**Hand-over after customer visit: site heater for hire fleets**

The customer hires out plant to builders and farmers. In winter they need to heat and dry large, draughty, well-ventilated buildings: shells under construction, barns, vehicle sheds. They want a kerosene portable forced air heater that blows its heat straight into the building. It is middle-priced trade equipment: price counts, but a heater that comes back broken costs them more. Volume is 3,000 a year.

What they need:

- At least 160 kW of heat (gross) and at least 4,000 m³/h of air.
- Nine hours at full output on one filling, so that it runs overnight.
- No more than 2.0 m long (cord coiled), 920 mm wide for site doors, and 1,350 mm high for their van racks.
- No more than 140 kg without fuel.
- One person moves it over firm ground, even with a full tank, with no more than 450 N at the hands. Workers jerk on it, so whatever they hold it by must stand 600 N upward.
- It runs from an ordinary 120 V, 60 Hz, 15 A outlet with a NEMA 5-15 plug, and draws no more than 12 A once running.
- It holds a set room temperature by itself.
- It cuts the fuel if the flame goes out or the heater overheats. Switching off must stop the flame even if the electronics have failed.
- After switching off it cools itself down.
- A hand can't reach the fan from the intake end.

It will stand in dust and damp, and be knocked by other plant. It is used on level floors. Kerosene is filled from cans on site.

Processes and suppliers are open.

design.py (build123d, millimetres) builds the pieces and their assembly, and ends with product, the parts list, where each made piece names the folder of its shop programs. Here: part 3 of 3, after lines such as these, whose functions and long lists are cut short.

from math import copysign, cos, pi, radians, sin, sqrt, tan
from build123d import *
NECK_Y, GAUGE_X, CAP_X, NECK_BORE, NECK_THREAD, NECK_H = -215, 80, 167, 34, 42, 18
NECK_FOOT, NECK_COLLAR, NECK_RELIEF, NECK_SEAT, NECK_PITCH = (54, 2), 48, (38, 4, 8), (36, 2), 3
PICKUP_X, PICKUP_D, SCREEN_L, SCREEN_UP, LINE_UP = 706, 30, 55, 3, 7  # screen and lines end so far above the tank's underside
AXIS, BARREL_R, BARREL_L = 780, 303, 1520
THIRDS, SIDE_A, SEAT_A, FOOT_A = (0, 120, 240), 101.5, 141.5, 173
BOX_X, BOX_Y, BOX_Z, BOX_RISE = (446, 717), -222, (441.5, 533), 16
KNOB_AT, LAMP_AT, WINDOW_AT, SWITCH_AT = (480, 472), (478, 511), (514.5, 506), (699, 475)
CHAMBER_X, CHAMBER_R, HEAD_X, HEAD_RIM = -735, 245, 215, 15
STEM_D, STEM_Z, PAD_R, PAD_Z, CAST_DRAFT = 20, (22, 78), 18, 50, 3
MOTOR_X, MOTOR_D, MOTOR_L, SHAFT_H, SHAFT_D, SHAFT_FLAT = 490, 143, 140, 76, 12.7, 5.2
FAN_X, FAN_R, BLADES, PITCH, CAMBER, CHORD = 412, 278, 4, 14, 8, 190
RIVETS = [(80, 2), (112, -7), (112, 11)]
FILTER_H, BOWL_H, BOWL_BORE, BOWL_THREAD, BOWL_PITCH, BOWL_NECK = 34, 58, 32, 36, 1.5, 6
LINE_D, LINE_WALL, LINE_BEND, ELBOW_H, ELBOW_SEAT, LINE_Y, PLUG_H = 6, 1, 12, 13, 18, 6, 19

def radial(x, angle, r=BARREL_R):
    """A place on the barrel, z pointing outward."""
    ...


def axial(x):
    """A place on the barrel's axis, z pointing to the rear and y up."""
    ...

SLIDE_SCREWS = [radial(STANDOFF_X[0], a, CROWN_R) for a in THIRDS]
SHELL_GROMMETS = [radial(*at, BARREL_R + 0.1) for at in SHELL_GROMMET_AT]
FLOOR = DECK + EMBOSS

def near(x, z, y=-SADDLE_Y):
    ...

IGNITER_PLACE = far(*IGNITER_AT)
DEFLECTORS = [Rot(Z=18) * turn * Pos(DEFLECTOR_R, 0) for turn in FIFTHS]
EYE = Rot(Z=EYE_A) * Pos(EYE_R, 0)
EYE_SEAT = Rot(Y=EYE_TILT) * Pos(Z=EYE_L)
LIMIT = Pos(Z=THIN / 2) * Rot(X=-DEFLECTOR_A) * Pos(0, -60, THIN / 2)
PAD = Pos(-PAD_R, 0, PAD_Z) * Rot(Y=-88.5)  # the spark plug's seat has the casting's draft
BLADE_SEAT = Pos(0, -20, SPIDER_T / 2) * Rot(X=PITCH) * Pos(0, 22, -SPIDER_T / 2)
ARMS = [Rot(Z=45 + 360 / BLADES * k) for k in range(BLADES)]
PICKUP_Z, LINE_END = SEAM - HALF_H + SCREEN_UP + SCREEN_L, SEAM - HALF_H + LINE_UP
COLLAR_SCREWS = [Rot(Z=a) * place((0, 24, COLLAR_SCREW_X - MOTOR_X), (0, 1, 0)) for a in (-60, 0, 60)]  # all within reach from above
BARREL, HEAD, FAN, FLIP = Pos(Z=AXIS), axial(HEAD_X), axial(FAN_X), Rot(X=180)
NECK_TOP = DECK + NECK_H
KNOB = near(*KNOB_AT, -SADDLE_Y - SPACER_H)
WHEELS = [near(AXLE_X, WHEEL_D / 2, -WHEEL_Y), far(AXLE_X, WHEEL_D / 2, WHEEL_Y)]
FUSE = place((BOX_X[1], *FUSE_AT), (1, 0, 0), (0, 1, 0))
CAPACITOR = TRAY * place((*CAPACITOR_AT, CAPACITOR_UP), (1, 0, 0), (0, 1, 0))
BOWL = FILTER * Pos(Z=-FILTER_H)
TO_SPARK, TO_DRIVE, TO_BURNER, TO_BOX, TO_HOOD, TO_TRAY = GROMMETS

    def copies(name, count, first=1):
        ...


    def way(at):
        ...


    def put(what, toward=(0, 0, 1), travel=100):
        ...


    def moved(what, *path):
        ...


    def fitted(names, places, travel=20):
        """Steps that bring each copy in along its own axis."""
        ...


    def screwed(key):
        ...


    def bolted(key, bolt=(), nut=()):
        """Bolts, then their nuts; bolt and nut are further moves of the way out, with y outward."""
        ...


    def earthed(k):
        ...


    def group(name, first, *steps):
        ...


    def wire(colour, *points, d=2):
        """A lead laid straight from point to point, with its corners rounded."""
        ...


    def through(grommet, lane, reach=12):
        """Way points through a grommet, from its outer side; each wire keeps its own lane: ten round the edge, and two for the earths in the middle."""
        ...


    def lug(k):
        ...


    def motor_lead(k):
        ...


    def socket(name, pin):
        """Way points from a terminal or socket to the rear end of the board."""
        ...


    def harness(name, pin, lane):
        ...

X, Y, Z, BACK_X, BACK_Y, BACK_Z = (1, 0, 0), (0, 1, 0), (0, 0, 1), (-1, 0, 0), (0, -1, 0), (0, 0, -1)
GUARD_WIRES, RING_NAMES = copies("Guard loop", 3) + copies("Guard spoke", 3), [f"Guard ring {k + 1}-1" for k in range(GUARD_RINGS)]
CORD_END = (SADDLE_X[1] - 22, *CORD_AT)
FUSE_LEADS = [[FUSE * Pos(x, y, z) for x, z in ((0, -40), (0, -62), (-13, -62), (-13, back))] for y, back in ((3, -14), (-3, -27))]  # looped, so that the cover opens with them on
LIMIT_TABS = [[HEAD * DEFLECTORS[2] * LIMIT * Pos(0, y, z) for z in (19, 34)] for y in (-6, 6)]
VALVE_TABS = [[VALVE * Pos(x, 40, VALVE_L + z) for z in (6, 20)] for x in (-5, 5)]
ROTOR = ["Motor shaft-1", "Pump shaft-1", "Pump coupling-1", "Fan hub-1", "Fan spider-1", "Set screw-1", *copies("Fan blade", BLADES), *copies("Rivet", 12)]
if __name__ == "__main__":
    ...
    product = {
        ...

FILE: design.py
        "bodies": {"frame": ["Tank bottom-1"], "rotor": ROTOR, "near wheel": ["Wheel hub-1", "Tyre-1"], "far wheel": ["Wheel hub-2", "Tyre-2"],
                   "knob": ["Knob-1", "Potentiometer shaft-1"], "rocker": ["Switch rocker-1"], "cap": ["Fuel cap-1", "Cap gasket-1"], "bowl": ["Filter bowl-1"]},
        "joins": [
            ["Tank top-1", "Tank bottom-1", "weld"],  # roller seam weld, inboard of the flange's holes
            ["Cord bracket-1", "Saddle-1", "weld"], ["Far bracket-1", "Saddle-1", "weld"],  # spot welds
            *[[stud, part, "weld"] for stud, part in zip(copies("Earth stud", 3), ("Saddle-1", "Saddle-1", "Control cover-1"))],  # stud welds, masked from the paint
            *[[part, "Tank top-1", "weld"] for part in ("Saddle-1", *copies("Tank neck", 2))], ["Drain boss-1", "Tank bottom-1", "weld"],  # MIG
            *[[part, "Chamber-1", "weld"] for part in ("Rear head-1", "Baffle-1", *copies("Standoff", 6))],  # spot welds
            *[[ring, spoke, "weld"] for ring in RING_NAMES for spoke in GUARD_WIRES],  # resistance welds at the crossings
            ["Fan hub-1", "Fan spider-1", "weld"],
            *[[clip, "Lower shell-1", "clamp"] for clip in copies("Clip nut", 12)], ["Capacitor-1", "Capacitor clip-1", "clamp"], ["Pressure line-1", "Line clip-1", "clamp"],
            *[[spacer, part, "snap"] for spacer in copies("Board spacer", 6) for part in ("Saddle-1", "Control board-1")],
            *[[grommet, part, "snap"] for grommet, part in zip(copies("Grommet", 5), (*["Lower shell-1"] * 3, "Saddle-1", "Capacitor cover-1"))], ["Tray grommet-1", "Motor tray-1", "snap"],
            ["Switch-1", "Control cover-1", "snap"], ["Fuse holder-1", "Control cover-1", "snap"], ["Window-1", "Control cover-1", "glue"],
            ["Cord bushing-1", "Cord bracket-1", "snap"], ["Power cord-1", "Cord bushing-1", "crimp"],  # its two halves pinch the cord as it snaps in
            *[[part, "Control board-1", "solder"] for part in ("Potentiometer-1", "Lamp-1", "Display-1")], ["Knob-1", "Potentiometer shaft-1", "press"],
            ["Photocell-1", "Photocell bracket-1", "snap"], ["Pickup plug-1", "Tank top-1", "press"], ["Pickup filter-1", "Suction line-1", "press"],
            ["Suction line-1", "Pickup plug-1", "press"], ["Return line-1", "Pickup plug-1", "press"],
            *[[line + " line-1", elbow, "crimp"] for line, elbow in zip(("Suction", "Return", "Pressure", "Pressure"), copies("Elbow", 4))],  # each nut swages an olive onto its line
            ["Tyre-1", "Wheel hub-1", "press"], ["Tyre-2", "Wheel hub-2", "press"]],
        "joints": [
            {"name": "fan", "type": "hinge", "on": "frame", "moves": "rotor", "at": [MOTOR_X, 0, AXIS], "axis": X},
            *[{"name": name, "type": "hinge", "on": "frame", "moves": name, "at": list(at.position), "axis": Y} for name, at in zip(("near wheel", "far wheel"), WHEELS)],
            {"name": "thermostat", "type": "hinge", "on": "frame", "moves": "knob", "at": list(KNOB.position), "axis": Y, "range": [-150, 150]},
            {"name": "switch", "type": "hinge", "on": "frame", "moves": "rocker", "at": [SWITCH_AT[0], BOX_Y - 1, SWITCH_AT[1]], "axis": BACK_X, "range": [0, 20]},
            {"name": "cap", "type": "screw", "on": "frame", "moves": "cap", "at": [CAP_X, NECK_Y, NECK_TOP], "axis": Z, "pitch": NECK_PITCH, "range": [0, 1300], "comes_out": True},
            {"name": "bowl", "type": "screw", "on": "frame", "moves": "bowl", "at": list(BOWL.position), "axis": BACK_Z, "pitch": BOWL_PITCH, "range": [0, 1600], "comes_out": True}],
        "rolls": {"along": X, "wheels": [["near wheel", "Tyre-1"], ["far wheel", "Tyre-2"]]},
        "cables": [
            wire("black", CORD_END, *through(TO_BOX, 0)[::-1], *FUSE_LEADS[0][::-1]), wire("black", *FUSE_LEADS[1], FUSE * Pos(-2, -12.5, -27), *socket("J1", 1)[::-1]),
            wire("white", CORD_END, *through(TO_BOX, 1)[::-1], *socket("J1", 0)[::-1]),
            wire("green", CORD_END, *through(TO_BOX, 10)[::-1], *lug(0)[::-1]),
            wire("green", *lug(1), *through(TO_BOX, 11), *through(TO_DRIVE, 10), *through(TO_TRAY, 10)[::-1], *motor_lead(4)),
            wire("green", *lug(1), *[(BOX_X[0] + x, BOX_Y + 4, z) for x, z in ((228, 495), (222, 527), (16, 527), (16, 489))], *lug(2)[1::-1]),
            *[wire(colour, *harness("J3", k, 2 + k), *through(TO_DRIVE, 5 * k), *through(TO_TRAY, 5 * k)[::-1], *motor_lead(k)) for k, colour in enumerate(("orange", "red"))],
            *[wire(colour, *[CAPACITOR * Pos(16 * k - 8, 0, z) for z in (54, 66)], *motor_lead(2 + k)) for k, colour in enumerate(("black", "white"))],
            *[wire("brown", *harness("J4", k, 4 + k), (400, 0, FLOOR + 20), *[IGNITER_PLACE * Pos(x, 8 * k - 16, -25) for x in (-60, -38)]) for k in (0, 1)],
            *[wire("black", *[IGNITER_PLACE * Pos(x, 8 * k - 16, -36) for x in (-38, -60)], *through(TO_SPARK, 5 * k), (HEAD_X + 105, -25, AXIS - 40 + 30 * k),
                   HEAD * PAD * Pos(33, 12 * k - 6, 4.5), d=4) for k in (0, 1)],
            wire("black", *harness("J7", 0, 6), *through(TO_BURNER, 2), (HEAD_X + 115, -130, AXIS), *LIMIT_TABS[0][::-1]), wire("black", *LIMIT_TABS[1], *VALVE_TABS[0][::-1]),
            wire("black", *harness("J7", 1, 7), *through(TO_BURNER, 3), (HEAD_X + 135, -60, AXIS), *VALVE_TABS[1][::-1]),
            *[wire("white", *harness("J5", k, 8 + k), *through(TO_BURNER, 7 + k), (HEAD_X + 105, -175, AXIS - 90 - 4 * k),
                   *[HEAD * EYE * EYE_SEAT * Pos(0, 4 * k - 2, z) for z in (30, 8)], d=1.5) for k in (0, 1)],  # insulated for 300 V, like the leads beside them
            *[wire("yellow", *socket("J8", k), near(SWITCH_AT[0], SWITCH_AT[1] + 7 * k, BOX_Y + 19)) for k in (0, 1)]],  # the switch breaks the live to igniter and valve; the fan runs on
        "order": [
            {"put": ["Tank bottom-1"]}, put("Drain boss-1", BACK_Z),
            group("saddle", "Saddle-1", put(["Cord bracket-1", "Far bracket-1"], X), put(copies("Earth stud", 2), BACK_Y)),
            group("tank lid", "Tank top-1", put(copies("Tank neck", 2)), put("@saddle")), put("@tank lid"),
            put("Drain seal-1", BACK_Z), put("Drain bolt-1", BACK_Z),
            moved("Fuel gauge-1", (0, 0, 20), (0, -12, 0), (0, 0, 108), (0, 12, 0), (0, 0, 115), (0, -150, 0)), moved("Strainer-1", (0, 0, 64), (0, -150, 0)),
            group("cap", "Fuel cap-1", put("Cap gasket-1", BACK_Z)), moved("@cap", (0, 0, 20), (0, -150, 0)),
            put(["Grommet-4", *copies("Board spacer", 6)], BACK_Y),
            group("igniter", "Igniter cover-1", put("Igniter-1", BACK_Y), put(copies("Igniter screw", 2), Y, 20)), put("@igniter", Y), *screwed("igniter"),
            group("cord", "Power cord-1", put("Cord bushing-1", BACK_X)), put("@cord", X), *earthed(0), *earthed(1),
            group("lower shell", "Lower shell-1", put(copies("Clip nut", 12)[::2], BACK_Y, 20), put(copies("Clip nut", 12)[1::2], Y, 20), *fitted(copies("Grommet", 3), SHELL_GROMMETS),
                  put("Tube bracket-1", BACK_Y), put("Tube bracket-2", Y), *bolted("bracket")), put("@lower shell", Z, 400), *screwed("saddle"),
            group("pickup", "Pickup plug-1", put(["Suction line-1", "Return line-1"], Z, 290), put("Pickup filter-1", BACK_Z)), put("@pickup", Z, 620),
            put("Pickup bracket-1", X), *screwed("pickup"),
            group("fan", "Fan spider-1", put("Fan hub-1", X), put(copies("Fan blade", BLADES), BACK_X),
                  *fitted(copies("Rivet", 12), [FAN * arm * BLADE_SEAT for arm in ARMS for _ in RIVETS])),
            group("pump", "Gear pump-1, Pump shaft-1", put("Bowl filter-1", BACK_Z), put("Filter bowl-1", BACK_Z), put(["Elbow-1", "Elbow-3"], BACK_Y), put("Elbow-2", Y)),
            group("hood", "Capacitor cover-1", put("Grommet-5", Y)),
            group("line", "Pressure line-1", {"put": ["Line clip-1"], "along": "Pressure line-1"}),
            group("drive", "Motor tray-1", put(["Tray grommet-1", "Capacitor clip-1"]), *screwed("clip"), put("Capacitor-1"), put("@hood"), *screwed("hood"),
                  put(["Motor-1", "Motor shaft-1"]), *bolted("motor", nut=[(0, 40, 0), (0, 0, 200)]), put("Pump coupling-1", X), put("@pump", X),
                  *fitted(copies("Set screw", 3, 2), [axial(0) * at for at in COLLAR_SCREWS]), put("@fan", BACK_X), put("Set screw-1"),
                  moved("@line", (0, 0, -15), (0, -40, 0), (0, 0, -400))), put("@drive", Z, 400), *screwed("tray"), *screwed("line"),
            moved("Guide ring-1", (-250, 0, 0), (0, 0, 400)), *screwed("ring"),
            group("burner", "Burner head-1", put("Nozzle-1", BACK_X), put("Nipple-1", X), put("Solenoid valve-1", X), put("Elbow-4", X),
                  moved("Spark plug-1", (14, 0, 0), (0, -7, 0), (60, 0, 0), (0, -60, 0)), *[put(part, way(HEAD * PAD), 20) for part in ("Fibre washer-1", "Spring washer-1", "Plug screw-1")]),
            group("limit", "Deflector-3", *fitted(["Limit switch-1"], [HEAD * DEFLECTORS[2] * LIMIT]), *fitted(copies("Limit screw", 2), [HEAD * DEFLECTORS[2] * LIMIT] * 2)),
            group("chamber", "Chamber-1", *fitted(copies("Standoff", 6), [radial(0, a) for a in THIRDS] * 2), put("Rear head-1", X), put("Baffle-1", BACK_X),
                  put(["Deflector-1", "Deflector-2", "Deflector-4", "Deflector-5", "Photocell bracket-1"], X), put("@limit", X), *screwed("head"),
                  put("Photocell-1", way(HEAD * EYE * EYE_SEAT), 30), put("@burner", X), *screwed("burner")), put("@chamber", Z, 400), *screwed("chamber"),
            *fitted(copies("Shoulder screw", 2, 2), SLIDE_SCREWS[1:]),
            put("Outlet cone-1", BACK_X), *screwed("cone"),
            group("guard", ", ".join(RING_NAMES), put(GUARD_WIRES, X)), put("@guard", Z, 400),  # its loops lie in the shells' slots
            put("Upper shell-1", Z, 400), *screwed("top"), put("Shoulder screw-1", Z, 20),
            group("board", "Control board-1", put(["Potentiometer-1", "Potentiometer shaft-1"], BACK_Y), put(["Lamp-1", "Display-1"], BACK_Y), put("Knob-1", BACK_Y)), put("@board", BACK_Y),
            group("panel", "Control cover-1", put("Earth stud-3", X, 20), put("Window-1", Y), put(["Switch-1", "Switch rocker-1"], BACK_Y), put("Fuse holder-1", X), *earthed(2)),
            put("@panel", BACK_Y), *screwed("box"),
            put("Front hoop-1", BACK_X, 720), put(copies("Side rail", 2), X, 1600), put("Rear hoop-1", X, 1080), *bolted("flange", [(0, 200, 0)]),
            *[step for key in ("hat", "spare") for step in bolted(key, nut=[(0, 0, -40), (45, 0, 0), (0, 200, 0)])],
            put("Wheel frame-1", BACK_Z, 200), *bolted("frame", [(0, 200, 0)]),
            *bolted("rail"), put("Handle-1", BACK_X, 200), *bolted("handle"),
            put("Axle-1", BACK_Y, 720), *fitted(copies("Bushing", 2), WHEELS, 130),
            group("near wheel", "Wheel hub-1", put("Tyre-1", BACK_Y)), put("@near wheel", BACK_Y), group("far wheel", "Wheel hub-2", put("Tyre-2", Y)), put("@far wheel", Y),
            *fitted(copies("Wheel washer", 2), WHEELS), *fitted(copies("Cap nut", 2), WHEELS)],
        "show": [{"move": {"roll": -250}, "seconds": 1.2}, {"move": {"thermostat": 120}, "seconds": 1}, {"move": {"switch": 20}, "seconds": 0.3},
                 {"light": True, "seconds": 0.5}, {"move": {"fan": 2520}, "seconds": 3.5, "steady": True}],
        "carries": [{"on": ["Tank bottom-1"], "newtons": 1500}],
        "spec": {"size": [1758, 834, 1237], "grams": 125000, "volts": 120, "watts": 850, "hot": {"Chamber-1": 650, "Baffle-1": 800, "Outlet cone-1": 300, "Burner head-1": 120, "Nozzle-1": 100},
                 "loads": [{"on": "Handle-1", "newtons": 600, "way": Z}, {"in": "Pressure line-1", "bar": 7.6}],
                 "flows": [{"of": "kerosene", "bar": 7.6, "in": [PICKUP_X, -LINE_Y, LINE_END + 13], "out": [HEAD_X + STEM_Z[0], 0, AXIS], "bore": 4}]}}
